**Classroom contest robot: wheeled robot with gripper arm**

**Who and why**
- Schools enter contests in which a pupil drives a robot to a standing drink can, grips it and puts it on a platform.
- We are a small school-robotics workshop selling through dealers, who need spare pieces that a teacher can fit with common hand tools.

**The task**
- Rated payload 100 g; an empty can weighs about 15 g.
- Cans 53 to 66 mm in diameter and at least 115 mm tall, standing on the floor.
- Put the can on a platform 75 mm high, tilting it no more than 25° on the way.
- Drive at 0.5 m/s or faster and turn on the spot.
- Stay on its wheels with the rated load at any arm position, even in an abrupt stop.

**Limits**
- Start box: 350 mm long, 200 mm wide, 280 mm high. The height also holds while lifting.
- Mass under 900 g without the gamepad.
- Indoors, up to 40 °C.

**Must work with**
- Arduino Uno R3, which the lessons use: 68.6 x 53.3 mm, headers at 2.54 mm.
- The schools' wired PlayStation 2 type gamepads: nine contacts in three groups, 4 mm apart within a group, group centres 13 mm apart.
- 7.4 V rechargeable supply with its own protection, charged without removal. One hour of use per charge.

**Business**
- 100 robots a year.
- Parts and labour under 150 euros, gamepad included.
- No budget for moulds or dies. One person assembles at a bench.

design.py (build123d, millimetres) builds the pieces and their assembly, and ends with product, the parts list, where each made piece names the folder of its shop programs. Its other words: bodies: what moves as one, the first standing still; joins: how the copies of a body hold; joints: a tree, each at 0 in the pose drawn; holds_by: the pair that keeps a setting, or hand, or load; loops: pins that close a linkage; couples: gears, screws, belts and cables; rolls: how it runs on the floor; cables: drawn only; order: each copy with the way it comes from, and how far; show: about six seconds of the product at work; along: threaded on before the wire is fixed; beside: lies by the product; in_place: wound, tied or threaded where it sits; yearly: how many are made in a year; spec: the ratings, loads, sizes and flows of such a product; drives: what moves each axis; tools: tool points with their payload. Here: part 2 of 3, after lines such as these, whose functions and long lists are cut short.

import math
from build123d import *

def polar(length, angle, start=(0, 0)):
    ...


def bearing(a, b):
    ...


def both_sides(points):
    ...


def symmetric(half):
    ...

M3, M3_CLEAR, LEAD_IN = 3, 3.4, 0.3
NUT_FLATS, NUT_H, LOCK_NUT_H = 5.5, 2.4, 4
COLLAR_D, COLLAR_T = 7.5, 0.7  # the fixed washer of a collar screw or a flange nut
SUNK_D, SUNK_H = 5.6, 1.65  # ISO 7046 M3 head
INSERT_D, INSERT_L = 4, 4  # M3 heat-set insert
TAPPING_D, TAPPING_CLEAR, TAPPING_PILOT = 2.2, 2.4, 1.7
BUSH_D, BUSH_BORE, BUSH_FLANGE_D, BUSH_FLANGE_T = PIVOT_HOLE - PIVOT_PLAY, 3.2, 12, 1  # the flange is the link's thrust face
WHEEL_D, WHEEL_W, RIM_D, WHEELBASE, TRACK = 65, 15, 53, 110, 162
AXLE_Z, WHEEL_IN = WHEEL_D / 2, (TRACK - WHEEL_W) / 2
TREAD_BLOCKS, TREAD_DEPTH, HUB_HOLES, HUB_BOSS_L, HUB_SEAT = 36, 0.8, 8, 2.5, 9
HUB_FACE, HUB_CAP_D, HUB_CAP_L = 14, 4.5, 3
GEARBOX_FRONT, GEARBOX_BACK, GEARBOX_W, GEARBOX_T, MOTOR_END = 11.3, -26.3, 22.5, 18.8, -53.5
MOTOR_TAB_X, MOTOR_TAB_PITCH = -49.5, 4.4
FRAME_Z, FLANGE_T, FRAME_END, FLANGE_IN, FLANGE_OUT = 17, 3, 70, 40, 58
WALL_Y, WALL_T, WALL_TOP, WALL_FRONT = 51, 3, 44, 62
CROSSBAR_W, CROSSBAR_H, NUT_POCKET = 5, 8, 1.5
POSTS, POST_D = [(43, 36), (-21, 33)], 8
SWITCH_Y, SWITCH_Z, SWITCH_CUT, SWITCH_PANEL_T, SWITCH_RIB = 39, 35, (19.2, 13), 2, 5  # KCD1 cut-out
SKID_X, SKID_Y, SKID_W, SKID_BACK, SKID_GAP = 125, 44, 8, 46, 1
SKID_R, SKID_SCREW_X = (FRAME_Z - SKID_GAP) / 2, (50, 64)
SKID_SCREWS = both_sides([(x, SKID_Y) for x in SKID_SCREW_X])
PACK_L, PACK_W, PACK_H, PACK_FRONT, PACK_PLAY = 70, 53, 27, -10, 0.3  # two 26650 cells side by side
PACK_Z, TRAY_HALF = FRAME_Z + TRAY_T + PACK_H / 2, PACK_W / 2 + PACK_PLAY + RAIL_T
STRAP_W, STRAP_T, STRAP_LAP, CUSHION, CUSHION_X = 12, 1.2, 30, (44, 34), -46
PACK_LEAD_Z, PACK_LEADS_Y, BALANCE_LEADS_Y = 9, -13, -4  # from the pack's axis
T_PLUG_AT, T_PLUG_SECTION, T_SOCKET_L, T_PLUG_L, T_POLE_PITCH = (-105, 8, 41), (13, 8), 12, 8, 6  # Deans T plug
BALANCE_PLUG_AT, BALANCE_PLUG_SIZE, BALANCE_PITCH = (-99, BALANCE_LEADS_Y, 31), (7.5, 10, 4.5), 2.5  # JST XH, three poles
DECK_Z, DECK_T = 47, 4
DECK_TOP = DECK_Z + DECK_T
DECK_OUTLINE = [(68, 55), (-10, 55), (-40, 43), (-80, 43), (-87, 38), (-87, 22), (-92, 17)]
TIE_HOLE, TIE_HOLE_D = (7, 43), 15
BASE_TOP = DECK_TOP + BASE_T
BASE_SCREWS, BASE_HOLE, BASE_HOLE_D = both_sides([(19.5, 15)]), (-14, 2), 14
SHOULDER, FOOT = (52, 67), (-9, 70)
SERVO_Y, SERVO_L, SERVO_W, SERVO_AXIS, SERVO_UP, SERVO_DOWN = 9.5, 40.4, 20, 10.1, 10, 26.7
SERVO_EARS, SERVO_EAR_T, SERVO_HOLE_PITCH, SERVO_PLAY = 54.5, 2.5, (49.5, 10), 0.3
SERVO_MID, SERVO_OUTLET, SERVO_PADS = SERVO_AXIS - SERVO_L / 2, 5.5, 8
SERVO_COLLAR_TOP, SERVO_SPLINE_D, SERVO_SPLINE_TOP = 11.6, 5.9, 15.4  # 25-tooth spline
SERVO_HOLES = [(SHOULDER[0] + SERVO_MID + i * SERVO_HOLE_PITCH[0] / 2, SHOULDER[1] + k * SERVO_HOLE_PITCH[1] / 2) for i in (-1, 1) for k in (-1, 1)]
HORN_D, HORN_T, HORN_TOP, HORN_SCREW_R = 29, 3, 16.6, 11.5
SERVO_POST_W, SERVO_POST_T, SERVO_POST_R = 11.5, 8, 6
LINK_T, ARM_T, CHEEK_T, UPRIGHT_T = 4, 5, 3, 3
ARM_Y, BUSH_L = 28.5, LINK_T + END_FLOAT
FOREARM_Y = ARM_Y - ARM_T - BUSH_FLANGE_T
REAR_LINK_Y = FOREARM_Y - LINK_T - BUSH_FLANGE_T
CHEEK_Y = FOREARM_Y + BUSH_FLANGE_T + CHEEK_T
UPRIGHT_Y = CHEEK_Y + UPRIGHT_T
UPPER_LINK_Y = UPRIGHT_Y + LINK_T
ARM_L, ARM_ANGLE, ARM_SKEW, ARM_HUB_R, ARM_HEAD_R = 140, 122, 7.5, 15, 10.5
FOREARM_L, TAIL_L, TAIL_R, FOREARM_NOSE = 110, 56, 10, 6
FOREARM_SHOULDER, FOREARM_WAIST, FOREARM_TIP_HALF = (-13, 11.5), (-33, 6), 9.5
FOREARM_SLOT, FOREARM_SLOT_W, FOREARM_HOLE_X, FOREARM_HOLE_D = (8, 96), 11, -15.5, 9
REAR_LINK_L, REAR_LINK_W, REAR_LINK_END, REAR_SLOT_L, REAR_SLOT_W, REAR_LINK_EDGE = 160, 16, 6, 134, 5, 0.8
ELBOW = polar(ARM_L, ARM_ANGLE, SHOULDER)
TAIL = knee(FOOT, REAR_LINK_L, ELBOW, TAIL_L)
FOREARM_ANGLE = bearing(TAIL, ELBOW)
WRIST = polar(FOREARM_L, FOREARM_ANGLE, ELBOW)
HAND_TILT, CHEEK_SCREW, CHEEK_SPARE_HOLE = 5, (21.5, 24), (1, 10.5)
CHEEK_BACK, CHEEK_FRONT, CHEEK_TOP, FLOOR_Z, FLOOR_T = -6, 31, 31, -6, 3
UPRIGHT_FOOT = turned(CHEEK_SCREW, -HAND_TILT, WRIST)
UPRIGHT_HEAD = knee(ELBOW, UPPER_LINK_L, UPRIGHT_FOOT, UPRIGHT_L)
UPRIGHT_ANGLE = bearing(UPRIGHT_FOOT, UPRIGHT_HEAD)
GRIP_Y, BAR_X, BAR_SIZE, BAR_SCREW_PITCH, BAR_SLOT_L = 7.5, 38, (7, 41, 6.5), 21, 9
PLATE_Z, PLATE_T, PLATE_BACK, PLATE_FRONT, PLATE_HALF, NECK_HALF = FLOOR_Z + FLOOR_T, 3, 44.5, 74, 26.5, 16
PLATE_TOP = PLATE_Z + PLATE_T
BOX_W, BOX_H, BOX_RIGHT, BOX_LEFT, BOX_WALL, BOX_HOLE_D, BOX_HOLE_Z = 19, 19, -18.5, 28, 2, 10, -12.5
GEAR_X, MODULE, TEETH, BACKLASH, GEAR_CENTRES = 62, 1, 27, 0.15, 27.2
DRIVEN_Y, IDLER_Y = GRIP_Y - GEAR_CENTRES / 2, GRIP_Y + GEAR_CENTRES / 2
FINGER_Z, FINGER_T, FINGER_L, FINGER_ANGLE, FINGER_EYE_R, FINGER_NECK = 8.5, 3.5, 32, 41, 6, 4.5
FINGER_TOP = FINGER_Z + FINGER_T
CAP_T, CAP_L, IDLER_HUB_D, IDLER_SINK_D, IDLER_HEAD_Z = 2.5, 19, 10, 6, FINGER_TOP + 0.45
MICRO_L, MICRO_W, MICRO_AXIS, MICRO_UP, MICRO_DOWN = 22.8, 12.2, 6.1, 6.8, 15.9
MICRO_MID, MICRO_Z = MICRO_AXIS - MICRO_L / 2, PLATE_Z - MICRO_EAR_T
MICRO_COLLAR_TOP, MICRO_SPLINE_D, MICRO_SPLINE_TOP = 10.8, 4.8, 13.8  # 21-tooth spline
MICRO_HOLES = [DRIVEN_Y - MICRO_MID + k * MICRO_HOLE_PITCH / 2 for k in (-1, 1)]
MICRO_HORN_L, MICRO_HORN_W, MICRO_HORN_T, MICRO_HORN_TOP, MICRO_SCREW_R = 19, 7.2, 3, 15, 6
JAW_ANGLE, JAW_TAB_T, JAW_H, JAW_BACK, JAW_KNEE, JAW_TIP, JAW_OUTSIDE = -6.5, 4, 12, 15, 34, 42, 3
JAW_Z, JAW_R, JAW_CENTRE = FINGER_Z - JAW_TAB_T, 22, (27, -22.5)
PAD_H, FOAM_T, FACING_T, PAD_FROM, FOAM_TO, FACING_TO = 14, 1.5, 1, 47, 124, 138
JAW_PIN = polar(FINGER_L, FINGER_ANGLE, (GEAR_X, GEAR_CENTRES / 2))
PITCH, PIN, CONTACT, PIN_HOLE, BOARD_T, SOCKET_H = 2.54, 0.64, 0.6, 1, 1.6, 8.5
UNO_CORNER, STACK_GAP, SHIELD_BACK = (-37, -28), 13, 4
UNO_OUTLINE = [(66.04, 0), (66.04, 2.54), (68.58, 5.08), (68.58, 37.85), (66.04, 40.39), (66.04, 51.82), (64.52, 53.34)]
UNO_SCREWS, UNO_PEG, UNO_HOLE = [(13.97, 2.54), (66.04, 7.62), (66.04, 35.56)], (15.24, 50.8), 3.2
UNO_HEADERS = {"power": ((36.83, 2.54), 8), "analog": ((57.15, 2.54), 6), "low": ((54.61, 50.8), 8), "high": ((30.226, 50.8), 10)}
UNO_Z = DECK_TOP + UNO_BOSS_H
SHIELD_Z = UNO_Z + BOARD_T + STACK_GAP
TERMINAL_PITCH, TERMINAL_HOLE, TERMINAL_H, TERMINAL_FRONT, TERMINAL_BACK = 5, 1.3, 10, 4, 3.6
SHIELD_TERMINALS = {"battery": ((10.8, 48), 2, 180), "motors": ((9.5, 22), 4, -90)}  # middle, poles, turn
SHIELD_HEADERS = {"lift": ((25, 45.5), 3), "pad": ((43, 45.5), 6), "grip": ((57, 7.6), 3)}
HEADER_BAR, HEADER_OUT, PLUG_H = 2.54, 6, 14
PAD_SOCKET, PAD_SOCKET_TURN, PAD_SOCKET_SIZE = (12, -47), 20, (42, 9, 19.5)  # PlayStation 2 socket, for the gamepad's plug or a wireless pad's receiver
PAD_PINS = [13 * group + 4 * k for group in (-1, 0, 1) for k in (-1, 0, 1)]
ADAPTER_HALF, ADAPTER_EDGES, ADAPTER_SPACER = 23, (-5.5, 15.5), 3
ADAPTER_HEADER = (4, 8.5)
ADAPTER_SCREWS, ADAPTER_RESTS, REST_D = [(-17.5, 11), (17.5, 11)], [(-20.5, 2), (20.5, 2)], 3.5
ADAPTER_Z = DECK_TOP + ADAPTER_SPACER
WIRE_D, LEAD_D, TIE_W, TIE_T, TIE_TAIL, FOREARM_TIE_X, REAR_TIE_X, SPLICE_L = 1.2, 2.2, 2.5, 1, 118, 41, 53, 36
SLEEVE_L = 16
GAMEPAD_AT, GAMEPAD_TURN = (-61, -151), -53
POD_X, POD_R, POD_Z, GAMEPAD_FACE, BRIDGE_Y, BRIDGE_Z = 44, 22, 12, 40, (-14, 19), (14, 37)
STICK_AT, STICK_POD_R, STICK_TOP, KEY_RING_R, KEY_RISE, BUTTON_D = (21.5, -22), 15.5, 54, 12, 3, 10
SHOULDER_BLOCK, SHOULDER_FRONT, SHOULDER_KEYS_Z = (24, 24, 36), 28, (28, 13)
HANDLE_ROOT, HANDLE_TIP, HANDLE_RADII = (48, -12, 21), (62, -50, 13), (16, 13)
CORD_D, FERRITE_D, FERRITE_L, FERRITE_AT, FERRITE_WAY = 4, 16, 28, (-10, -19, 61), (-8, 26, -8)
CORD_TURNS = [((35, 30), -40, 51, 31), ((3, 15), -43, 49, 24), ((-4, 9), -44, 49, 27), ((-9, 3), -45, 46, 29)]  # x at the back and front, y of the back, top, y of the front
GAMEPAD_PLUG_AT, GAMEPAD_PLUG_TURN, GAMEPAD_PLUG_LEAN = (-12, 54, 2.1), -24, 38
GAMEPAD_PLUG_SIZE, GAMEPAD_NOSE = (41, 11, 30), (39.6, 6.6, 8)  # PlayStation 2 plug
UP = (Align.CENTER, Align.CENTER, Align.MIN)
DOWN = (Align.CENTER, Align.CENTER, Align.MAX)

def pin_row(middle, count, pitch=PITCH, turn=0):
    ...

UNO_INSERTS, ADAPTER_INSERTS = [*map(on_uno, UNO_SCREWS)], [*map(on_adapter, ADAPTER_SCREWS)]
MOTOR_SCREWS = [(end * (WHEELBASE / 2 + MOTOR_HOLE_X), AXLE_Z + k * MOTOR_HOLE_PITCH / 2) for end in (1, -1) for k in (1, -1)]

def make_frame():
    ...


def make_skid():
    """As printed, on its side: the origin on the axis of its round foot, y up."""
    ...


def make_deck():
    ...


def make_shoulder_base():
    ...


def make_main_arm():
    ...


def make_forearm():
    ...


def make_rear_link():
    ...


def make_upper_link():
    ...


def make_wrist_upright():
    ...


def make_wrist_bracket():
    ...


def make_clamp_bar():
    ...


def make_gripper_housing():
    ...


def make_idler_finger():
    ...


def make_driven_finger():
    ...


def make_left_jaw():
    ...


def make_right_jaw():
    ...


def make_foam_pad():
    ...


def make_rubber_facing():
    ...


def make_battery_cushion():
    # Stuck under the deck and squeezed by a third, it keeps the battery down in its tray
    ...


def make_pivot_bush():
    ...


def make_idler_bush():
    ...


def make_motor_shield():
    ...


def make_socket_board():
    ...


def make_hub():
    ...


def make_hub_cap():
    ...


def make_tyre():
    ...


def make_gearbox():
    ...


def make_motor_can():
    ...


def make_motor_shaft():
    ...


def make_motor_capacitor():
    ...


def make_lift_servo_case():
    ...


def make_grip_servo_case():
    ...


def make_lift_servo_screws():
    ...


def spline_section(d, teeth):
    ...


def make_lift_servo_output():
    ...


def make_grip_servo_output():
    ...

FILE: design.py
def make_round_horn():
    spline, low = spline_section(SERVO_SPLINE_D, 25), SERVO_COLLAR_TOP + 0.6
    with BuildPart() as horn:
        with Locations((0, 0, HORN_TOP)):
            Cylinder(HORN_D / 2, HORN_T, align=DOWN)
            Cylinder(4.3, HORN_TOP - low, align=DOWN)
            Hole(BUSH_BORE / 2)
            with PolarLocations(HORN_SCREW_R, 4):
                Hole(M3 / 2)
        with BuildSketch(Plane.XY.offset(low)):
            add(spline)
        extrude(amount=SERVO_SPLINE_TOP - low, mode=Mode.SUBTRACT)
    return horn.part


def make_grip_horn():
    spline, low = spline_section(MICRO_SPLINE_D, 21), MICRO_COLLAR_TOP + 0.6
    with BuildPart() as horn:
        with BuildSketch(Plane.XY.offset(MICRO_HORN_TOP)):
            SlotOverall(MICRO_HORN_L, MICRO_HORN_W, rotation=90)
            with Locations((0, MICRO_SCREW_R), (0, -MICRO_SCREW_R)):
                Circle(M3 / 2, mode=Mode.SUBTRACT)
        extrude(amount=-MICRO_HORN_T)
        with Locations((0, 0, MICRO_HORN_TOP)):
            Cylinder(3.4, MICRO_HORN_TOP - low, align=DOWN)
            Hole(1.1)
        with BuildSketch(Plane.XY.offset(low)):
            add(spline)
        extrude(amount=MICRO_SPLINE_TOP - low, mode=Mode.SUBTRACT)
    return horn.part


# ---------------------------------------------------------------- bought: electrics


def make_controller():
    with BuildPart() as board:
        with BuildSketch():
            Polygon((0, 0), *UNO_OUTLINE, (0, UNO_OUTLINE[-1][1]), align=None)
            with Locations(*UNO_SCREWS, UNO_PEG):
                Circle(UNO_HOLE / 2, mode=Mode.SUBTRACT)
        extrude(amount=BOARD_T)
        with BuildSketch(Plane.XY.offset(BOARD_T)):
            for middle, count in UNO_HEADERS.values():
                with Locations(middle):
                    Rectangle(count * PITCH, PITCH)
                with Locations(*pin_row(middle, count)):
                    Rectangle(CONTACT, CONTACT, mode=Mode.SUBTRACT)
        extrude(amount=SOCKET_H)
        with Locations((46.5, 16.5, BOARD_T)):  # ATmega328P in its socket
            Box(35, 9.5, 6.5, align=UP)
        with Locations((20, 34, BOARD_T)):  # USB bridge
            Box(5, 5, 1, align=UP)
        with Locations((8, 18, BOARD_T)):  # regulator
            Box(4, 6.5, 1.7, align=UP)
        with Locations((18.5, 10, BOARD_T), (25.5, 10, BOARD_T)):
            Cylinder(3.1, 5.5, align=UP)
        with Locations((4.5, 7.6, BOARD_T)):  # 5.5 x 2.1 power socket
            Box(12.6, 9, 10.9, align=UP)
        with Locations(Location((-1.8, 7.6, BOARD_T + 6.4), (0, -90, 0))):
            Hole(3.2, 9)
    return board.part


def make_controller_metalwork():
    with BuildPart() as metal:
        with Locations((1.8, 38.1, BOARD_T)):  # USB type B socket
            Box(16.2, 12, 10.9, align=UP)
        with BuildSketch(Plane.YZ.offset(-6.3)):
            with Locations((38.1, BOARD_T + 5.6)):
                Polygon((-4.2, -3.9), (4.2, -3.9), (4.2, 2.3), (2.6, 3.9), (-2.6, 3.9), (-4.2, 2.3), align=None)
                Rectangle(5.6, 3.2, mode=Mode.SUBTRACT)
        extrude(amount=9, mode=Mode.SUBTRACT)
        with BuildSketch(Plane.XY.offset(BOARD_T)):  # crystal
            with Locations((19, 26.5)):
                SlotOverall(11, 4.5)
        extrude(amount=3.5)
        with Locations(Location((7.2, 7.6, BOARD_T + 6.4), (0, -90, 0))):  # the power socket's pin
            Cylinder(1, 7.5, align=UP)
    return metal.part


def make_stacking_socket(count):
    with BuildPart() as socket:
        Box(count * PITCH, PITCH, SOCKET_H, align=UP)
        with Locations(*[(x, y, SOCKET_H) for x, y in pin_row((0, 0), count)]):
            Box(1, 1, 6, align=DOWN, mode=Mode.SUBTRACT)
            Box(PIN, PIN, SOCKET_H, align=DOWN, mode=Mode.SUBTRACT)
    return socket.part


def make_stacking_pin():
    with BuildPart() as pin:
        Box(PIN, PIN, 10.5, align=DOWN)
        Box(PIN, PIN, 2.5, align=UP)
    return pin.part


def make_pin_header(count):
    with BuildPart() as header:
        Box(count * PITCH, PITCH, HEADER_BAR, align=UP)
        with Locations(*[(x, y, -3) for x, y in pin_row((0, 0), count)]):
            Box(PIN, PIN, 3 + HEADER_BAR + HEADER_OUT, align=UP)
    return header.part


def make_plug(count):
    with BuildPart() as plug:
        Box(count * PITCH, PITCH, PLUG_H, align=UP)
        with Locations(*pin_row((0, 0), count)):
            Box(CONTACT, CONTACT, HEADER_OUT + 0.5, align=UP, mode=Mode.SUBTRACT)
            with Locations((0, 0, PLUG_H)):
                Box(1.7, 1.7, 3, align=DOWN, mode=Mode.SUBTRACT)
            with Locations((0, -PITCH / 2, 8)):  # latch windows
                Box(1.4, 0.6, 2.5, mode=Mode.SUBTRACT)
    return plug.part


def make_terminal_housing(poles):
    with BuildPart() as housing:
        with BuildSketch(Plane.YZ):
            Polygon((-TERMINAL_FRONT, 0), (TERMINAL_BACK, 0), (TERMINAL_BACK, 6.4), (TERMINAL_BACK - 0.4, TERMINAL_H), (1.4 - TERMINAL_FRONT, TERMINAL_H), (-TERMINAL_FRONT, 6.4), align=None)
        extrude(amount=poles * TERMINAL_PITCH / 2, both=True)
        with GridLocations(TERMINAL_PITCH, 1, poles, 1):
            with Locations((0, -TERMINAL_FRONT, 1.2)):
                Box(3.8, TERMINAL_FRONT + 2.4, 5.2, align=(Align.CENTER, Align.MIN, Align.MIN), mode=Mode.SUBTRACT)
            with Locations((0, 0, 6)):
                Cylinder(1.9, TERMINAL_H, align=UP, mode=Mode.SUBTRACT)
            Cylinder(0.55, 4, mode=Mode.SUBTRACT)
    return housing.part


def make_terminal_clamp():
    with BuildPart() as clamp:
        with Locations((0, 0, 1.2)):
            Box(3.8, 4.8, 5.2, align=UP)
            Cylinder(0.5, 4.4, align=DOWN)
        with Locations((0, 0, 2)):
            Box(2.8, 6, 3.2, align=UP, mode=Mode.SUBTRACT)
        with Locations((0, 0, 6.4)):
            Cylinder(1.8, 1.8, align=UP)
        with Locations((0, 0, 8.2)):
            Box(4, 0.6, 1.6, mode=Mode.SUBTRACT)
    return clamp.part


def make_pad_socket():
    length, width, height = PAD_SOCKET_SIZE
    with BuildPart() as socket:
        Box(length, width, height, align=UP)
        fillet(socket.edges().filter_by(Axis.Z).group_by(Axis.Y)[0], 3)
        fillet(socket.edges().filter_by(Axis.Z).group_by(Axis.Y)[-1], 1)
        with BuildSketch(Plane.XY.offset(height)):
            RectangleRounded(length - 2, width - 2, 2)
            with Locations(*[(x, 0) for x in PAD_PINS[1::3]]):
                RectangleRounded(12, 4.6, 1.2, mode=Mode.SUBTRACT)
            with Locations(*[(x, 0) for x in PAD_PINS]):
                Circle(0.9)
        extrude(amount=-8, mode=Mode.SUBTRACT)
        with Locations(*[(x, 0) for x in PAD_PINS]):
            Cylinder(0.4, 3, align=DOWN)
    return socket.part


def make_battery_pack():
    """In its shrink sleeve: the front face on x = 0, the leads at the back."""
    with BuildPart() as pack:
        with BuildSketch(Plane.YZ):
            RectangleRounded(PACK_W, PACK_H, PACK_H / 2 - 0.5)
        extrude(amount=-PACK_L)
        fillet(pack.edges().group_by(Axis.X)[0] + pack.edges().group_by(Axis.X)[-1], 1.5)
        with BuildSketch(Plane.YZ.offset(-PACK_L)):
            with Locations(*pin_row((PACK_LEADS_Y, PACK_LEAD_Z), 2, T_POLE_PITCH)):
                Circle(LEAD_D / 2 + 0.1)
            with Locations(*pin_row((BALANCE_LEADS_Y, PACK_LEAD_Z), 3, BALANCE_PITCH)):
                Circle(WIRE_D / 2 + 0.1)
        extrude(amount=3, mode=Mode.SUBTRACT)
    return pack.part


def make_battery_strap():
    """Drawn round the battery and its stop; the ends lap at the back."""
    with BuildPart() as strap:
        with BuildSketch():
            with Locations(((WALL_T - PACK_L) / 2, 0)):
                RectangleRounded(PACK_L + WALL_T + 2 * STRAP_T, PACK_W + 2 * STRAP_T, STRAP_T)
                Rectangle(PACK_L + WALL_T, PACK_W, mode=Mode.SUBTRACT)
            with Locations((-PACK_L - STRAP_T, 0)):
                Rectangle(2 * STRAP_T, STRAP_LAP)
        extrude(amount=STRAP_W / 2, both=True)
    return strap.part


def t_blades(thickness):
    with BuildSketch() as blades:
        with Locations((-T_POLE_PITCH / 2, 0)):
            Rectangle(thickness, 4)
        with Locations((T_POLE_PITCH / 2, 0)):
            Rectangle(4, thickness)
    return blades.sketch


def t_body(length):
    """One half of a T plug: its mating face on z = 0, the leads' solder cups below."""
    with BuildPart() as body:
        Box(*T_PLUG_SECTION, length, align=DOWN)
        chamfer(body.edges().filter_by(Axis.Z), 0.8)
        with Locations(*[(x, y, -length) for x, y in pin_row((0, 0), 2, T_POLE_PITCH)]):
            Cylinder(LEAD_D / 2 + 0.1, 3, align=UP, mode=Mode.SUBTRACT)
    return body.part


def make_battery_socket():
    body, slots = t_body(T_SOCKET_L), t_blades(1.46)
    with BuildPart() as socket:
        add(body)
        extrude(slots, amount=-8, mode=Mode.SUBTRACT)
    return socket.part


def make_battery_plug():
    body, blades = t_body(T_PLUG_L), t_blades(1.5)
    with BuildPart() as plug:
        add(body)
        extrude(blades, amount=7.5)
    return plug.part


def make_balance_plug():
    length, width, height = BALANCE_PLUG_SIZE
    with BuildPart() as plug:
        with Locations((-length / 2, 0)):
            Box(length, width, height)
            with Locations(*both_sides([(0, BALANCE_PITCH)])):  # keys
                Box(length, 0.8, height / 2 + 0.8, align=UP)
        with Locations(*pin_row((0, 0), 3, BALANCE_PITCH, 90)):
            Box(6, 1.7, 1.7, mode=Mode.SUBTRACT)
            with Locations((-length, 0)):
                Box(6, 0.9, 0.9, mode=Mode.SUBTRACT)
    return plug.part


def make_switch_housing():
    cut_l, cut_w = SWITCH_CUT
    with BuildPart() as housing:
        Box(21, 15, 2, align=UP)
        fillet(housing.edges().filter_by(Axis.Z), 1)
        Box(cut_l - 0.3, cut_w - 0.3, 12.5, align=DOWN)
        with BuildSketch(Plane.XZ):  # snap wedges
            Polygon((cut_l / 2 - 0.2, -SWITCH_PANEL_T), (cut_l / 2 - 0.2, -8), (cut_l / 2 + 0.55, -SWITCH_PANEL_T), align=None)
            mirror(about=Plane.YZ)
        extrude(amount=2.8, both=True)
        with Locations((0, 0, -4.6)):
            Box(cut_l - 2.3, cut_w - 1.7, 10, align=UP, mode=Mode.SUBTRACT)
        with Locations(Location((0, 0, 1), (90, 0, 0))):
            Cylinder(0.65, cut_w - 0.8, mode=Mode.SUBTRACT)
        with Locations((0, 0, -12.5), (7, 0, -12.5)):
            Box(0.8, 4.8, 7.5, align=DOWN)
    return housing.part


def make_switch_rocker():
    r = SWITCH_CUT[0] / 2 - 1.3
    with BuildPart() as rocker:
        with BuildSketch(Plane.XZ):
            Circle(r)
            Polygon((0, 1.3), (-r, 2.8), (-r, -2), (r, -2), (r, 2.8), align=None, mode=Mode.INTERSECT)
        extrude(amount=SWITCH_CUT[1] / 2 - 1, both=True)
        Cylinder(0.6, SWITCH_CUT[1] - 0.9, rotation=(90, 0, 0))
    return rocker.part


def make_splice():
    with BuildPart() as splice:
        for x, thick, wide in ((0, 4, 8), (6, 5, 9.5), (24, 5, 9.5), (SPLICE_L, 3.6, 6)):
            with BuildSketch(Plane.YZ.offset(x)):
                RectangleRounded(thick, wide, 1.5)
        loft(ruled=True)
        with BuildSketch(Plane.YZ):  # the wires' way
            Rectangle(WIRE_D + 0.2, 3 * WIRE_D + 0.2)
        extrude(amount=SPLICE_L, mode=Mode.SUBTRACT)
    return splice.part


def make_sleeve(cores):
    with BuildPart() as sleeve:
        with BuildSketch(Plane.YZ):
            RectangleRounded(WIRE_D + 1.6, cores * WIRE_D + 1.6, 1)
            Rectangle(WIRE_D + 0.2, cores * WIRE_D + 0.2, mode=Mode.SUBTRACT)
        extrude(amount=SLEEVE_L / 2, both=True)
    return sleeve.part


def make_tie(inside_x, inside_y, tail=0):
    """A cable tie drawn round a rectangle, with its head at +y; an uncut tail droops from the head."""
    with BuildPart() as tie:
        with BuildSketch():
            RectangleRounded(inside_x + 2 * TIE_T, inside_y + 2 * TIE_T, TIE_T)
            Rectangle(inside_x, inside_y, mode=Mode.SUBTRACT)
        extrude(amount=TIE_W / 2, both=True)
        with Locations((0, inside_y / 2 + 1.8, 0)):
            Box(4.6, 3.6, 4.4)
        if tail:
            with BuildSketch():
                with BuildLine():
                    JernArc((0, inside_y / 2 + 2.5), (-1, 1), 300, math.degrees(tail / 300))
                trace(line_width=TIE_T)
            extrude(amount=TIE_W / 2, both=True)
    return tie.part


# ---------------------------------------------------------------- bought: gamepad


def make_gamepad():
    root, tip = Vector(HANDLE_ROOT), Vector(HANDLE_TIP)
    length, (root_r, tip_r) = (tip - root).length, HANDLE_RADII
    with BuildPart() as handle:
        with BuildSketch(Plane.XZ):
            with BuildLine():
                RadiusArc((0, -root_r), (root_r, 0), -root_r)
                Line((root_r, 0), (tip_r, length))
                RadiusArc((tip_r, length), (0, length + tip_r), -tip_r)
                Line((0, length + tip_r), (0, -root_r))
            make_face()
        revolve(axis=Axis.Z)
    with BuildPart() as shell:
        with Locations((0, sum(BRIDGE_Y) / 2, BRIDGE_Z[0])):
            Box(2 * POD_X, BRIDGE_Y[1] - BRIDGE_Y[0], BRIDGE_Z[1] - BRIDGE_Z[0], align=UP)
        with Locations(*[(side * POD_X, SHOULDER_FRONT - SHOULDER_BLOCK[1] / 2) for side in (1, -1)]):
            blocks = Box(*SHOULDER_BLOCK, align=UP, mode=Mode.PRIVATE)
        fillet(shell.edges().filter_by(Axis.X), 5)
        add(blocks.fillet(3, blocks.edges()))
        for (x, y), r, low in (((POD_X, 0), POD_R, POD_Z), (STICK_AT, STICK_POD_R, POD_Z + 1)):
            pod = Cylinder(r, GAMEPAD_FACE - low, align=UP, mode=Mode.PRIVATE)
            with Locations((x, y, low), (-x, y, low)):
                add(pod.fillet(2, pod.edges().filter_by(GeomType.CIRCLE)))
        with Locations(*[Location(Plane((side * root.X, root.Y, root.Z), z_dir=(side * (tip.X - root.X), tip.Y - root.Y, tip.Z - root.Z))) for side in (1, -1)]):
            add(handle.part)
    return shell.part


def make_gamepad_keys():
    rise = STICK_TOP - GAMEPAD_FACE
    with BuildPart() as stick:
        with BuildSketch(Plane.XZ):
            with BuildLine():
                Polyline((0, rise), (0, 0), (12, 0))
                RadiusArc((12, 0), (4, 6), -12)
                Polyline((4, 6), (4, rise - 5), (9.5, rise - 5), (9.5, rise - 2))
                RadiusArc((9.5, rise - 2), (0, rise), -24)
            make_face()
        revolve(axis=Axis.Z)
    with BuildPart() as keys:
        with BuildSketch(Plane.XY.offset(GAMEPAD_FACE)) as cross:
            with Locations((-POD_X, 0)):
                with PolarLocations(0, 4):
                    Polygon(*symmetric([(KEY_RING_R + 2, 4.2), (6.5, 4.2), (3, 0.8)]), align=None)
        extrude(amount=KEY_RISE)
        with BuildSketch(Plane.XY.offset(BRIDGE_Z[1])):  # select, start and mode
            with Locations((-12, 2), (12, 2), (0, -6)):
                RectangleRounded(7, 4, 1)
        extrude(amount=KEY_RISE / 2)
        with BuildSketch(Plane.XZ.offset(-SHOULDER_FRONT)):
            with Locations(*[(side * POD_X, z) for side in (1, -1) for z in SHOULDER_KEYS_Z]):
                RectangleRounded(SHOULDER_BLOCK[0] - 6, 9, 3)
        extrude(amount=-KEY_RISE)
        with Locations(*[(side * STICK_AT[0], STICK_AT[1], GAMEPAD_FACE) for side in (1, -1)]):
            add(stick.part)
    return keys.part


def make_gamepad_button():
    with BuildPart() as button:
        Cylinder(BUTTON_D / 2, KEY_RISE, align=UP)
        fillet(button.faces().sort_by(Axis.Z)[-1].edges(), 1.2)
    return button.part


def make_gamepad_plug():
    """The nose's end on z = 0; its three pockets take the socket's three groups of pins."""
    width, thick, length = GAMEPAD_PLUG_SIZE
    top = GAMEPAD_NOSE[2] + length
    with BuildPart() as plug:
        with Locations((0, 0, GAMEPAD_NOSE[2])):
            Box(*GAMEPAD_PLUG_SIZE, align=UP)
        fillet(plug.edges(), 1.5)
        with BuildSketch():
            RectangleRounded(*GAMEPAD_NOSE[:2], 2)
            with Locations(*[(x, 0) for x in PAD_PINS[1::3]]):
                RectangleRounded(12.3, 4.9, 1.2, mode=Mode.SUBTRACT)
        extrude(amount=GAMEPAD_NOSE[2])
        with BuildSketch(Plane.XZ.offset(-thick / 2)):  # thumb grip
            with Locations((0, top - 8)):
                SlotOverall(width / 2, 3)
        extrude(amount=0.5, mode=Mode.SUBTRACT)
    return plug.part


def make_gamepad_ferrite():
    with BuildPart() as ferrite:
        Cylinder(FERRITE_D / 2, FERRITE_L, align=UP)
        chamfer(ferrite.faces().sort_by(Axis.Z)[0].edges(), 2, FERRITE_L / 4, reference=ferrite.faces().sort_by(Axis.Z)[0])
        Hole(CORD_D / 2)
    return ferrite.part


# ---------------------------------------------------------------- bought: fasteners


def make_pan_screw(d, length, head_d=5.6, head_h=2.4, point=0.3):
    with BuildPart() as screw:
        Cylinder(head_d / 2, head_h, align=UP)
        fillet(screw.faces().sort_by(Axis.Z)[-1].edges(), head_h / 2)
        with Locations((0, 0, point - length)):
            Cylinder(d / 2, length - point, align=UP)
            Cone(max(d / 2 - point, 0.2), d / 2, point, align=DOWN)
        with Locations((0, 0, head_h)):
            Box(head_d / 1.8, d / 4.5, 1.2 * head_h, mode=Mode.SUBTRACT)
            Box(d / 4.5, head_d / 1.8, 1.2 * head_h, mode=Mode.SUBTRACT)
    return screw.part


def make_collar_screw(length):
    plain = make_pan_screw(M3, length)
    with BuildPart() as screw:
        add(plain)
        Cylinder(COLLAR_D / 2, COLLAR_T, align=UP)
    return screw.part


def make_tapping_screw(length):
    return make_pan_screw(TAPPING_D, length, 4.2, 1.8, 1.7)


def make_sunk_screw(length):
    with BuildPart() as screw:
        with BuildSketch(Plane.XZ):
            Polygon((0, 0), (0, -length), (M3 / 2 - 0.3, -length), (M3 / 2, 0.3 - length), (M3 / 2, -SUNK_H), (SUNK_D / 2, -0.35), (SUNK_D / 2, 0), align=None)
        revolve(axis=Axis.Z)
        Box(3, 0.7, 2.4, mode=Mode.SUBTRACT)
        Box(0.7, 3, 2.4, mode=Mode.SUBTRACT)
    return screw.part


def make_button_screw(length):
    with BuildPart() as screw:
        with BuildSketch(Plane.XZ):
            with BuildLine():
                Polyline((1.3, 1.65), (0, 1.65), (0, -length), (M3 / 2, -length), (M3 / 2, 0), (2.85, 0), (2.85, 0.3))
                RadiusArc((2.85, 0.3), (1.3, 1.65), -3)
            make_face()
        revolve(axis=Axis.Z)
        with BuildSketch(Plane.XY.offset(1.65)):
            RegularPolygon(1, 6, major_radius=False)
        extrude(amount=-1.2, mode=Mode.SUBTRACT)
    return screw.part


def make_cap_screw(length):
    with BuildPart() as screw:
        Cylinder(2.75, M3, align=UP)
        Cylinder(M3 / 2, length, align=DOWN)
        chamfer(screw.faces().sort_by(Axis.Z)[-1].edges() + screw.faces().sort_by(Axis.Z)[0].edges(), LEAD_IN)
        with BuildSketch(Plane.XY.offset(M3)):
            RegularPolygon(1.25, 6, major_radius=False)
        extrude(amount=-1.6, mode=Mode.SUBTRACT)
    return screw.part


def make_nut(locking=False):
    with BuildPart() as nut:
        with BuildSketch():
            RegularPolygon(NUT_FLATS / 2, 6, major_radius=False)
        extrude(amount=NUT_H)
        with BuildSketch(Plane.XZ):
            Polygon((0, 0), (2.7, 0), (3.3, 0.35), (3.3, NUT_H - 0.35), (2.7, NUT_H), (0, NUT_H), align=None)
        revolve(axis=Axis.Z, mode=Mode.INTERSECT)
        if locking:
            with Locations((0, 0, NUT_H)):
                Cone(2.6, 2.2, LOCK_NUT_H - NUT_H, align=UP)
        Hole(M3 / 2)
    return nut.part


def make_flange_nut():
    plain = make_nut(True)
    with BuildPart() as nut:
        Cylinder(COLLAR_D / 2, COLLAR_T, align=UP)
        Hole(M3 / 2)
        with Locations((0, 0, COLLAR_T)):
            add(plain)
    return nut.part


def make_ring(bore, outside, height):
    with BuildPart() as ring:
        Cylinder(outside / 2, height, align=UP)
        Hole(bore / 2)
    return ring.part


def make_insert():
    with BuildPart() as insert:
        Cylinder(INSERT_D / 2, INSERT_L, align=DOWN)
        Hole(M3 / 2)
    return insert.part


# ---------------------------------------------------------------- places


def rightward(point, y, angle=0):
    """At a point of the side view, with z toward the robot's right."""
    return Pos(point[0], y, point[1]) * Rot(90, 0, 0) * Rot(0, 0, angle)


def leftward(point, y):
    return Pos(point[0], y, point[1]) * Rot(-90, 0, 0)


def outward(point, y, side):
    return leftward(point, y) if side > 0 else rightward(point, -y)


def spot(place, x=0, y=0, z=0):
    return [round(v, 3) for v in (place * Pos(x, y, z)).position]


def heading(place, x, y, z):
    return [round(v, 5) for v in (place * Pos(x, y, z)).position - place.position]


FLIP = Rot(180, 0, 0)
CORNERS = {"front right": (1, -1), "front left": (1, 1), "rear right": (-1, -1), "rear left": (-1, 1)}
MOTORS = [Location(Plane((end * WHEELBASE / 2, side * WALL_Y, AXLE_Z), (end, 0, 0), (0, side, 0))) for end, side in CORNERS.values()]
CANS = [place * Pos(0, 0, GEARBOX_T / 2) * Rot(180 * (end * side > 0), 0, 0) * Pos(0, 0, -GEARBOX_T / 2) for place, (end, side) in zip(MOTORS, CORNERS.values())]  # tabs up
WHEELS = [place * Pos(0, 0, WHEEL_IN - WALL_Y) for place in MOTORS]
PACK = Pos(PACK_FRONT, 0, PACK_Z)
T_PLUG = Pos(*T_PLUG_AT) * Rot(-90, 0, 0)
BALANCE_PLUG = Pos(*BALANCE_PLUG_AT)
SWITCH = Pos(-FRAME_END, SWITCH_Y, SWITCH_Z) * Rot(0, -90, 0)
LIFT_SERVO = leftward(SHOULDER, SERVO_Y)
LIFT_HORN = LIFT_SERVO * Rot(0, 0, -ARM_ANGLE - ARM_SKEW)
FOREARM = rightward(ELBOW, FOREARM_Y, FOREARM_ANGLE)
REAR_LINK = rightward(FOOT, REAR_LINK_Y, bearing(FOOT, TAIL))
HAND = Pos(WRIST[0], 0, WRIST[1]) * Rot(0, HAND_TILT, 0)
GRIP_SERVO = HAND * Pos(GEAR_X, DRIVEN_Y, MICRO_Z) * Rot(0, 0, -90)
GRIP_HORN = HAND * Pos(GEAR_X, DRIVEN_Y, MICRO_Z) * Rot(0, 0, -FINGER_ANGLE)
IDLER = HAND * Pos(GEAR_X, IDLER_Y, 0)
JAWS = {side: HAND * Pos(JAW_PIN[0], GRIP_Y + side * JAW_PIN[1], JAW_Z) * Rot(0, 0, side * JAW_ANGLE) for side in (1, -1)}
PADS = [JAWS[side] * Pos(0, 0, JAW_H - PAD_H / 2) * Rot(90 - 90 * side, 0, 0) * Pos(*JAW_CENTRE) * Rot(0, 0, PAD_FROM) for side in (1, -1)]
BAR_SCREWS = [HAND * Pos(*point) for point in pin_row((BAR_X, GRIP_Y), 2, BAR_SCREW_PITCH, 90)]
UNO = Pos(*UNO_CORNER, UNO_Z) * Rot(0, 0, 90)
SHIELD = Pos(*UNO_CORNER, SHIELD_Z) * Rot(0, 0, 90)
ADAPTER = Pos(*PAD_SOCKET, ADAPTER_Z) * Rot(0, 0, PAD_SOCKET_TURN)
STACKS = {name: SHIELD * Pos(*middle, BOARD_T) for name, (middle, count) in UNO_HEADERS.items()}
HEADERS = {name: SHIELD * Pos(*middle, BOARD_T) for name, (middle, count) in SHIELD_HEADERS.items()} | {"adapter": ADAPTER * Pos(*ADAPTER_HEADER, BOARD_T)}
PLUGS = {name: place * Pos(0, 0, HEADER_BAR) for name, place in HEADERS.items()}
TERMINALS = {name: SHIELD * Pos(*middle, BOARD_T) * Rot(0, 0, turn) for name, (middle, poles, turn) in SHIELD_TERMINALS.items()}
SPLICE = Location(Plane((-14, -2, 182.5), (-11, -30, -8), (0, -8, 30)))
SLEEVES = {"extension": Location(Plane((-32, -23, 159), (-1, 20, -12), (20, 1, 0))), "jumpers": Location(Plane((-56.5, 23, 106), (1, 8, 0), (0, 0, 1)))}
GAMEPAD = Pos(*GAMEPAD_AT) * Rot(0, 0, GAMEPAD_TURN)
GAMEPAD_PLUG = GAMEPAD * Pos(*GAMEPAD_PLUG_AT) * Rot(0, 0, GAMEPAD_PLUG_TURN) * Rot(GAMEPAD_PLUG_LEAN, 0, 0)
FERRITE = GAMEPAD * Location(Plane(FERRITE_AT, z_dir=FERRITE_WAY))

BUTTONS = [GAMEPAD * Pos(*polar(KEY_RING_R, 90 * k, (POD_X, 0)), GAMEPAD_FACE) for k in range(4)]
BUSH_H = BUSH_FLANGE_T + BUSH_L
RIGHT_BUSHES = [(FOOT, FOREARM_Y - LINK_T), (TAIL, FOREARM_Y - LINK_T), (ELBOW, ARM_Y - ARM_T)]
RAIL_W = FOREARM_SHOULDER[1] - (FOREARM_SHOULDER[1] - FOREARM_TIP_HALF) * (FOREARM_TIE_X - TIE_W - FOREARM_SHOULDER[0]) / (FOREARM_L + FOREARM_NOSE - FOREARM_SHOULDER[0]) - FOREARM_SLOT_W / 2
REAR_RAIL_W, UNDER_TIE = (REAR_LINK_W - REAR_SLOT_W) / 2, WIRE_D + 0.4
FOREARM_TIE = FOREARM * Location(Plane((FOREARM_TIE_X, -(FOREARM_SLOT_W + RAIL_W) / 2, (LINK_T + UNDER_TIE) / 2), (0, 1, 0), (1, 0, 0)))
REAR_TIE = REAR_LINK * Location(Plane((REAR_TIE_X, (REAR_SLOT_W + REAR_RAIL_W + UNDER_TIE) / 2, LINK_T / 2), (0, 0, 1), (-1, 0, 0)))
DECK_WEB, DECK_TIE_ROOM = DECK_OUTLINE[0][1] - TIE_HOLE[1] - TIE_HOLE_D / 2 + 0.1, 3.4
DECK_TIES = [Location(Plane((TIE_HOLE[0], side * (DECK_OUTLINE[0][1] + (DECK_TIE_ROOM - DECK_WEB) / 2), DECK_Z + DECK_T / 2), (0, 0, 1), (-side, 0, 0))) for side in (-1, 1)]

if __name__ == "__main__":
    gearbox, can, shaft, capacitor, hub, tyre = make_gearbox(), make_motor_can(), make_motor_shaft(), make_motor_capacitor(), make_hub(), make_tyre()
    bush, foam, facing, hub_cap, key = make_pivot_bush(), make_foam_pad(), make_rubber_facing(), make_hub_cap(), make_gamepad_button()
    nut, lock_nut, flange_nut, insert = make_nut(), make_nut(True), make_flange_nut(), make_insert()
    screw = {length: make_pan_screw(M3, length) for length in (6, 8, 12, 16, 25)} | {length: make_cap_screw(length) for length in (40, 50)}
    sunk = {length: make_sunk_screw(length) for length in (12, 20)}
    tapping, button, servo_screw = make_tapping_screw(9.5), make_button_screw(8), make_collar_screw(16)
    spacer = make_ring(3.2, 6, ADAPTER_SPACER)
    stack, stacking_pin, clamp = {count: make_stacking_socket(count) for count in (6, 8, 10)}, make_stacking_pin(), make_terminal_clamp()
    header, plug = [{count: make(count) for count in (3, 6)} for make in (make_pin_header, make_plug)]
    deck_tie = make_tie(DECK_T, DECK_WEB + DECK_TIE_ROOM)
    skid = make_skid()
    assembly = Compound(children=[
        Location() * make_frame(),  # Frame-1
        Pos(0, 0, DECK_Z) * make_deck(),  # Deck-1
        Location() * make_shoulder_base(),  # Shoulder base-1
        rightward(SHOULDER, ARM_Y, ARM_ANGLE + ARM_SKEW) * make_main_arm(),  # Main arm-1
        FOREARM * make_forearm(),  # Forearm-1
        REAR_LINK * make_rear_link(),  # Rear link-1
        rightward(ELBOW, UPPER_LINK_Y, bearing(ELBOW, UPRIGHT_HEAD)) * make_upper_link(),  # Upper link-1
        rightward(UPRIGHT_FOOT, UPRIGHT_Y, UPRIGHT_ANGLE) * make_wrist_upright(),  # Wrist upright-1
        HAND * make_wrist_bracket(),  # Wrist bracket-1
        HAND * Pos(BAR_X, GRIP_Y, PLATE_TOP) * make_clamp_bar(),  # Clamp bar-1
        HAND * make_gripper_housing(),  # Gripper housing-1
        GRIP_HORN * Pos(0, 0, FINGER_Z - MICRO_Z) * make_driven_finger(),  # Driven finger-1
        IDLER * Pos(0, 0, FINGER_Z) * Rot(0, 0, FINGER_ANGLE) * make_idler_finger(),  # Idler finger-1
        JAWS[1] * make_left_jaw(),  # Left jaw-1
        JAWS[-1] * make_right_jaw(),  # Right jaw-1
        *[place * foam for place in PADS],  # Foam pad
        *[place * facing for place in PADS],  # Rubber facing
        *[rightward(point, y) * bush for point, y in RIGHT_BUSHES],  # Pivot bush
        leftward(ELBOW, ARM_Y) * bush,  # Pivot bush-4
        IDLER * Pos(0, 0, PLATE_TOP) * make_idler_bush(),  # Idler bush-1
        SHIELD * make_motor_shield(),  # Motor shield-1
        ADAPTER * make_socket_board(),  # Socket board-1
        *[place * gearbox for place in MOTORS],  # Gearbox
        *[place * can for place in CANS],  # Motor
        *[place * shaft for place in MOTORS],  # Motor shaft
        *[place * capacitor for place in CANS],  # Motor capacitor
        *[place * hub for place in WHEELS],  # Hub
        *[place * tyre for place in WHEELS],  # Tyre
        *[place * Pos(0, 0, HUB_FACE) * hub_cap for place in WHEELS],  # Hub cap
        LIFT_SERVO * make_lift_servo_case(),  # Lift servo-1
        LIFT_SERVO * make_lift_servo_screws(),  # Lift servo case screws-1
        LIFT_HORN * make_lift_servo_output(),  # Lift servo output-1
        LIFT_HORN * make_round_horn(),  # Round horn-1
        GRIP_SERVO * make_grip_servo_case(),  # Grip servo-1
        GRIP_HORN * make_grip_servo_output(),  # Grip servo output-1
        GRIP_HORN * make_grip_horn(),  # Grip horn-1
        UNO * make_controller(),  # Controller-1
        UNO * make_controller_metalwork(),  # Controller USB socket-1
        STACKS["analog"] * stack[6],  # Stacking socket 6-1
        *[STACKS[name] * stack[8] for name in ("power", "low")],  # Stacking socket 8
        STACKS["high"] * stack[10],  # Stacking socket 10-1
        *[SHIELD * Pos(x, y, BOARD_T) * stacking_pin for row in UNO_HEADERS.values() for x, y in pin_row(*row)],  # Stacking pin
        *[HEADERS[name] * header[3] for name in ("lift", "grip")],  # Servo header
        *[PLUGS[name] * plug[3] for name in ("lift", "grip")],  # Servo plug
        *[HEADERS[name] * header[6] for name in ("pad", "adapter")],  # Jumper header
        *[PLUGS[name] * plug[6] for name in ("pad", "adapter")],  # Jumper plug
        TERMINALS["battery"] * make_terminal_housing(2),  # Battery terminal-1
        TERMINALS["motors"] * make_terminal_housing(4),  # Motor terminal-1
        *[TERMINALS[name] * Pos(x, y) * clamp for name, (_, poles, _) in SHIELD_TERMINALS.items() for x, y in pin_row((0, 0), poles, TERMINAL_PITCH)],  # Terminal clamp
        ADAPTER * Pos(0, 0, BOARD_T) * make_pad_socket(),  # Gamepad socket-1
        PACK * make_battery_pack(),  # Battery pack-1
        PACK * make_battery_strap(),  # Battery strap-1
        Pos(CUSHION_X, 0, DECK_Z - FOAM_T) * make_battery_cushion(),  # Battery cushion-1
        T_PLUG * make_battery_socket(),  # Battery socket-1
        T_PLUG * FLIP * make_battery_plug(),  # Battery plug-1
        BALANCE_PLUG * make_balance_plug(),  # Balance plug-1
        SWITCH * make_switch_housing(),  # Main switch-1
        SWITCH * Pos(0, 0, 1) * Rot(0, 10, 0) * make_switch_rocker(),  # Main switch rocker-1
        SPLICE * make_splice(),  # Lead joint-1
        SLEEVES["extension"] * make_sleeve(3),  # Extension sleeve-1
        SLEEVES["jumpers"] * make_sleeve(6),  # Jumper sleeve-1
        FOREARM_TIE * make_tie(RAIL_W, LINK_T + UNDER_TIE, TIE_TAIL),  # Forearm tie-1
        REAR_TIE * make_tie(LINK_T, REAR_RAIL_W + UNDER_TIE),  # Rear link tie-1
        DECK_TIES[0] * deck_tie,  # Right deck tie-1
        DECK_TIES[1] * deck_tie,  # Left deck tie-1
        *[outward(point, WALL_Y + GEARBOX_T, side) * screw[25] for side in (-1, 1) for point in MOTOR_SCREWS],  # Motor screw
        *[outward(point, WALL_Y - WALL_T + NUT_POCKET, side) * FLIP * lock_nut for side in (-1, 1) for point in MOTOR_SCREWS],  # Lock nut
        *[Pos(x, y, FRAME_Z) * FLIP * screw[40] for x, y in both_sides(POSTS[:1])],  # Front deck screw
        *[Pos(x, y, FRAME_Z) * FLIP * screw[50] for x, y in both_sides(POSTS[1:])],  # Rear deck screw
        *[Pos(x, y, DECK_TOP) * nut for x, y in both_sides(POSTS)],  # Nut
        *[Pos(x, y, BASE_TOP) * sunk[12] for x, y in BASE_SCREWS],  # Base screw
        *[Pos(x, y, DECK_Z) * FLIP * lock_nut for x, y in BASE_SCREWS],  # Lock nut
        *[leftward(point, SERVO_Y + SERVO_EAR_T) * servo_screw for point in SERVO_HOLES],  # Servo screw
        *[rightward(point, SERVO_Y - SERVO_POST_T) * lock_nut for point in SERVO_HOLES],  # Lock nut
        LIFT_HORN * Pos(0, 0, HORN_TOP) * screw[6],  # Horn screw-1
        *[LIFT_HORN * Pos(0, k * HORN_SCREW_R, ARM_Y - SERVO_Y) * screw[6] for k in (1, -1)],  # Horn screw
        *[leftward(point, y) * screw[16] for point, y in ((FOOT, FOREARM_Y), (TAIL, FOREARM_Y), (WRIST, CHEEK_Y))],  # Screw M3x16
        leftward(ELBOW, ARM_Y + BUSH_H) * make_collar_screw(25),  # Elbow screw-1
        *[rightward(point, y - BUSH_H) * flange_nut for point, y in RIGHT_BUSHES],  # Flange nut
        rightward(WRIST, FOREARM_Y - LINK_T) * lock_nut,  # Lock nut-15
        leftward(UPRIGHT_HEAD, UPPER_LINK_Y) * screw[12],  # Screw M3x12-1
        rightward(UPRIGHT_HEAD, CHEEK_Y) * lock_nut,  # Lock nut-16
        rightward(UPRIGHT_FOOT, CHEEK_Y - CHEEK_T) * screw[12],  # Screw M3x12-2
        leftward(UPRIGHT_FOOT, UPRIGHT_Y) * lock_nut,  # Lock nut-17
        *[place * Pos(0, 0, PLATE_TOP + BAR_SIZE[2] + 0.75) * sunk[20] for place in BAR_SCREWS],  # Gripper screw
        *[place * Pos(0, 0, FLOOR_Z) * FLIP * lock_nut for place in BAR_SCREWS],  # Lock nut
        *[HAND * Pos(GEAR_X, y, MICRO_Z) * FLIP * tapping for y in MICRO_HOLES],  # Tapping screw
        GRIP_HORN * Pos(0, 0, MICRO_HORN_TOP) * make_pan_screw(2, 5, 4, 1.6, 0.25),  # Grip horn screw-1
        *[GRIP_HORN * Pos(0, k * MICRO_SCREW_R, FINGER_TOP + CAP_T - MICRO_Z) * button for k in (1, -1)],  # Finger screw
        IDLER * Pos(0, 0, IDLER_HEAD_Z) * sunk[20],  # Gripper screw-3
        IDLER * Pos(0, 0, PLATE_Z) * FLIP * lock_nut,  # Lock nut-20
        *[JAWS[side] * FLIP * screw[12] for side in (1, -1)],  # Screw M3x12
        *[JAWS[side] * Pos(0, 0, FINGER_TOP - JAW_Z) * nut for side in (1, -1)],  # Nut
        *[place * Pos(0, 0, HUB_SEAT) * tapping for place in WHEELS],  # Wheel screw
        *[Pos(x, y, z) * insert for points, z in ((UNO_INSERTS, UNO_Z), (ADAPTER_INSERTS, DECK_TOP)) for x, y in points],  # Insert
        *[UNO * Pos(x, y, BOARD_T) * screw[6] for x, y in UNO_SCREWS],  # Controller screw
        *[ADAPTER * Pos(x, y, -ADAPTER_SPACER) * spacer for x, y in ADAPTER_SCREWS],  # Socket board spacer
        *[ADAPTER * Pos(x, y, BOARD_T) * screw[8] for x, y in ADAPTER_SCREWS],  # Socket board screw
        *[rightward((SKID_X, SKID_GAP + SKID_R), side * SKID_Y + SKID_W / 2) * skid for side in (1, -1)],  # Skid
        *[Pos(x, y, FRAME_Z - SKID_R) * FLIP * screw[16] for x, y in SKID_SCREWS],  # Screw M3x16
        *[Pos(x, y, FRAME_Z + FLANGE_T) * lock_nut for x, y in SKID_SCREWS],  # Lock nut
        GAMEPAD * make_gamepad(),  # Gamepad-1
        GAMEPAD * make_gamepad_keys(),  # Gamepad keys-1
        BUTTONS[0] * key,  # Red button-1
        BUTTONS[1] * key,  # Green button-1
        BUTTONS[2] * key,  # Pink button-1
        BUTTONS[3] * key,  # Blue button-1
        FERRITE * make_gamepad_ferrite(),  # Gamepad ferrite-1
        GAMEPAD_PLUG * make_gamepad_plug(),  # Gamepad plug-1
    ])


def copies(name, *numbers):
    return [f"{name}-{n}" for n in numbers]


def upto(name, last, first=1):
    return copies(name, *range(first, last + 1))


def put(names, way=None, travel=40):
    return {"put": names} | ({"from": way, "travel": travel} if way else {})


def thread(male, d, pitch, start, end):
    return {"male": male, "d": d, "pitch": pitch, "from": list(start), "to": list(end)}


def made(folder, material="PLA", finish="#0f74d4 plastic"):
    return {"folder": folder, "material": material, "finish": finish}


def unit(name, material, finish, grams, **more):
    return {"bought": name, "material": material, "finish": finish, "grams": grams, **more}


def plated(name):
    return {"bought": name, "finish": "zinc steel"}


def sunk_screw(length):
    return unit(f"ISO 7046 countersunk screw M3x{length}, cross recess", "steel", "zinc steel", round(0.15 + 0.055 * length, 2), threads=[thread(True, M3, 0.5, (0, 0, -SUNK_H), (0, 0, -length))])


def collar_screw(length):
    return unit(f"DIN 967 pan head screw with collar M3x{length}, cross recess", "steel", "zinc steel", round(0.55 + 0.05 * length, 2), threads=[thread(True, M3, 0.5, (0, 0, 0), (0, 0, -length))])


def wires(finishes, *route, d=WIRE_D):
    """Wires side by side along a route of (body, point), or (body, point, direction, step from wire to wire) where they are held.

    At both ends the first wire lies on the first pin; where the ribbon would arrive reversed, its last free stretch has half a twist."""
    points, ways, spreads = [Vector(*stop[1]) for stop in route], [], []
    spread = Vector(*route[0][3])
    for i, (_, _, *held) in enumerate(route):
        way = (Vector(*held[0]) if held else (points[i + 1] - points[i]).normalized() + (points[i] - points[i - 1]).normalized()).normalized()
        spread = Vector(*held[1]) * math.copysign(1, spread.dot(Vector(*held[1]))) if held else (spread - way * spread.dot(way)).normalized() * d
        ways.append(way)
        spreads.append(spread)
    if spread.dot(Vector(*route[-1][3])) < 0:
        end = 1 + max(i for i, stop in enumerate(route) if len(stop) == 2)
        start = max(i for i, stop in enumerate(route[:end]) if len(stop) > 2)
        spreads[start:] = [spreads[i].rotate(Axis((0, 0, 0), ways[i]), 180 * min((i - start) / (end - start), 1)) for i in range(start, len(route))]
    return [{"d": d, "finish": finish, "through": [[stop[0], [round(v, 2) for v in point + step * (k - (len(finishes) - 1) / 2)], [round(v, 3) for v in way]]
                                                   for stop, point, way, step in zip(route, points, ways, spreads)]} for k, finish in enumerate(finishes)]


def held(body, place, point, way, step=(0, WIRE_D, 0)):
    return (body, spot(place, *point), heading(place, *way), heading(place, *step))


def plugged(name, way=-1):
    return [held("chassis", PLUGS[name], (0, 0, PLUG_H + rise), (0, 0, way), (PITCH, 0, 0)) for rise in (-2, 1)[::way]]


def clamped(name, x, z=3.6):
    return [held("chassis", TERMINALS[name], (x, y, z), (0, 1, 0), (TERMINAL_PITCH, 0, 0)) for y in (-TERMINAL_FRONT - 1, 0)]


def out_of_servo(body, place, end, down):
    return [held(body, place, (end - depth, 0, SERVO_OUTLET - down), (1, 0, 0), (0, step, 0)) for depth, step in ((SERVO_PADS + 0.8, PITCH), (1.5, WIRE_D), (-1, WIRE_D))]


def out_of_pack(y, pitch):
    return [held("chassis", PACK, (depth - PACK_L, y, PACK_LEAD_Z), (-1, 0, 0), (0, pitch, 0)) for depth in (2, -2)]


def out_of_t_plug(x):
    return [held("chassis", T_PLUG, (x, 0, T_PLUG_L - depth), (0, 0, 1)) for depth in (2, -1)]


def sleeved(body, name):
    return [held(body, SLEEVES[name], (end * SLEEVE_L / 2, 0, 0), (1, 0, 0), (0, 0, WIRE_D)) for end in (-1, 1)]


def on(body, *points):
    return [(body, point) for point in points]


def motor_wires(corner):
    """A motor's pair, from its tabs to its side's poles; the front one's slack lies in a loop on the gearbox."""
    end, side = CORNERS[corner]
    tabs = held("chassis", CANS[list(CORNERS).index(corner)], (MOTOR_TAB_X, 12.2, GEARBOX_T / 2), (1, 0.3, 0), (0, 0, MOTOR_TAB_PITCH))
    tie = held("chassis", DECK_TIES[side > 0], (0, DECK_WEB / 2, 0), (0, 0, side))
    start = [*on("chassis", *[(x, side * y, z) for x, y, z in SLACK_LOOP]), tie] if end > 0 else []
    run = [(x, y, z + end * (WIRE_D + 0.2)) for x, y, z in MOTOR_RUNS[side]]
    return wires(MOTOR_WIRES, tabs, *start, *on("chassis", *run), *clamped("motors", side * TERMINAL_PITCH, 3.6 + end * 0.7))


def gamepad_cord():
    under, turns = POD_Z - CORD_D, []
    for (back_x, front_x), back, top, front in CORD_TURNS:
        turns += [(back_x, back + 16, under - 1.5), (back_x, back, 27), (back_x, back + 16, top - 2), ((back_x + front_x) / 2, -2, top), (front_x, front - 9, top - 6), (front_x, front, 26), (front_x - 3, front - 10, under + 1)]
    way = [spot(GAMEPAD, *point) for point in ((24, 0, under - 1), *turns, (-4, -30, under - 3), (0, -51, 26), (-4, -44, 54))]
    return wires(["white pvc"], held("chassis", GAMEPAD, (20, BRIDGE_Y[1] - 8, BRIDGE_Z[0]), (0, -1, -2)), *on("chassis", *way), *[held("chassis", FERRITE, (0, 0, z), (0, 0, 1)) for z in (0, FERRITE_L)],
                 held("chassis", GAMEPAD_PLUG, (0, 0, GAMEPAD_NOSE[2] + GAMEPAD_PLUG_SIZE[2]), (0, 0, -1)), d=CORD_D)


FORWARD, BACK, LEFT, RIGHT, ABOVE, BELOW = [1, 0, 0], [-1, 0, 0], [0, 1, 0], [0, -1, 0], [0, 0, 1], [0, 0, -1]
HAND_UP, HAND_DOWN = heading(HAND, 0, 0, 1), heading(HAND, 0, 0, -1)
SIDEWAYS = [[0, side, 0] for end, side in CORNERS.values()]
GEARMOTOR = "TT gear motor 1:48, 3-6 V, 200 rpm, 1 A stall, blue case, shaft on one side"
WHEEL = "robot wheel 65 x 15 for TT shaft, hub with rubber tyre"
LIFT_SERVO_NAME = "standard digital hobby servo, 20 kg cm class, metal gears, 4.8-6.8 V, 1.75 N m and 2.3 A stall at 6 V"
GRIP_SERVO_NAME = "MG92B micro hobby servo, metal gears, 5-6.6 V, 0.34 N m and 1.2 A stall at 6 V"
UNO_NAME = "Arduino Uno R3 controller board, 7-12 V, 0.4 W"
PACK_NAME = "lithium-ion battery pack 2S 26650, 7.4 V, 5000 mAh, 15 A, with protection circuit, thermistor, T socket and balance plug"
SWITCH_NAME = "KCD1 snap-in rocker switch, 1-pole, 10 A"
GAMEPAD_NAME = "PlayStation 2 gamepad with two sticks, cord and plug, 3.3 V"
STACK_NAME = "stacking header for the Uno R3, 2.54 mm pitch, 3 A"
TERMINAL_NAME = "KF301 screw terminal, 5 mm pitch, 10 A"
SERVO_WIRES = ["#5a3428 pvc", "#c8402e pvc", "#e8823c pvc"]
MOTOR_WIRES = ["#c03040 pvc", "#2c58c8 pvc"]
EXTENSION_WIRES = ["#6c48a8 pvc", "#8a8a92 pvc", "#e8e8ec pvc"]  # like a servo's brown, red and orange: ground, 6 V and signal
JUMPER_WIRES = [*EXTENSION_WIRES, "#202024 pvc", "#d8d848 pvc", "#3c9878 pvc"]
SLACK_LOOP = [(22, 64, 46), (56, 67, 45.5), (68, 62, 45.5), (56, 57, 46), (25, 57.5, 48.5)]
EXTENSION_LOOP = [(-26, -42, 175), (-9, -50, 185), (-13, -58, 182), (-22, -48, 174), (-31, -36, 166)]  # slack that the arm draws out at full reach
MOTOR_RUNS = {-1: [(-22, -58, 52), (-48, -52, 55), (-66, -43, 58), (-65, -36, 71)],
              1: [(-20, 54, 54), (-32, 38, 59), (-33, 15, 62), (-33, -18, 67), (-38, -33, 73), (-50, -34, 76)]}
GAMEPAD_PARTS = [f"{name}-1" for name in ("Gamepad", "Gamepad keys", "Red button", "Green button", "Pink button", "Blue button", "Gamepad ferrite", "Gamepad plug")]
SPLICE_MIDDLE = held("forearm", SPLICE, (SPLICE_L / 2, 0, 0), (1, 0, 0), (0, 0, -WIRE_D))
CABLES = [
    *wires(SERVO_WIRES, *out_of_servo("hand", GRIP_SERVO, MICRO_AXIS, MICRO_DOWN), held("hand", HAND, (GEAR_X, BOX_RIGHT, BOX_HOLE_Z - 2.5), (0, -1, 0.2), (WIRE_D, 0, 0)),
           *on("hand", (119, -30, 103), (104, -33, 101), (87, -30, 95), (70, -22, 97)), *on("forearm", (59, -12, 110), (47, 0, 128), (28, 12, 143)),
           held("forearm", FOREARM_TIE, (0, LINK_T / 2, 0), (0, 0, -1), (WIRE_D, 0, 0)), *on("forearm", (1.5, 14.5, 163), (3, 12, 178), (-5, 7, 187)),
           held("forearm", SPLICE, (-1, 0, 0), (1, 0, 0), (0, 0, WIRE_D)), SPLICE_MIDDLE),
    *wires(EXTENSION_WIRES, SPLICE_MIDDLE, held("forearm", SPLICE, (SPLICE_L + 1, 0, 0), (1, 0, 0), (0, 0, WIRE_D)), *on("forearm", *EXTENSION_LOOP), *sleeved("forearm", "extension"),
           *on("rear link", (-41, 2, 141), (-43, 14, 129)), held("rear link", REAR_TIE, (0, REAR_RAIL_W / 2, 0), (0, 0, 1), (WIRE_D, 0, 0)), *on("rear link", (-34, 20.5, 107)),
           *on("chassis", (-21, 28, 97), (-13, 38, 77), (-24, 53, 65), (-42, 55, 73), (-49, 43, 94), (-46, 33, 100)), *plugged("grip")),
    *wires(SERVO_WIRES, *out_of_servo("chassis", LIFT_SERVO, SERVO_AXIS, SERVO_DOWN),
           *on("chassis", (74, -17, 64), (75, -31, 62), (62, -42, 60), (41, -50, 59), (-6, -65, 59), (-40, -68, 62), (-83, -53, 68), (-94, -46, 80), (-97, -30, 97), (-89, -13, 102)), *plugged("lift")),
    *wires(JUMPER_WIRES, *plugged("adapter", 1), *on("chassis", (10, -36, 88), (-7, -30, 98), (-40, -22, 98), (-58, -10, 103)), *sleeved("chassis", "jumpers"),
           *on("chassis", (-61, 41, 106), (-74, 41, 106), (-82, 30, 107), (-82.5, 19, 103)), *plugged("pad")),
    *[cable for corner in CORNERS for cable in motor_wires(corner)],
    *wires(["black pvc", "red pvc"], *out_of_pack(PACK_LEADS_Y, T_POLE_PITCH), *on("chassis", (-92, -18, 41.5), (-101.5, -14.5, 41)),
           *[held("chassis", T_PLUG, (0, 0, depth - T_SOCKET_L), (0, 0, 1), (T_POLE_PITCH, 0, 0)) for depth in (-1, 2)], d=LEAD_D),
    *wires(["black pvc", "white pvc", "red pvc"], *out_of_pack(BALANCE_LEADS_Y, BALANCE_PITCH), *[held("chassis", BALANCE_PLUG, (x, 0, 0), (-1, 0, 0), (0, BALANCE_PITCH, 0)) for x in (1, -2)]),
    *wires(["red pvc"], *out_of_t_plug(T_POLE_PITCH / 2), *on("chassis", (-98, 24.5, 41), (-88, 26.5, 42), (-70, 26.5, 42), (-47, 26.5, 41.5), (-33, 30, 39.5), (-34, 38, 35.5)),
           held("chassis", SWITCH, (0, 0, -20), (0, 0, 1)), d=LEAD_D),
    *wires(["red pvc"], held("chassis", SWITCH, (7, 0, -20), (0, 0, -1)), *on("chassis", (-39, 37, 43), (-38, 29, 44.5), (-47, 24.5, 45.3), (-54, 23, 49), (-62, 20, 53.4), (-78, 8, 53.5), (-96, -5, 56), (-103, -13, 68)),
           *clamped("battery", -TERMINAL_PITCH / 2), d=LEAD_D),
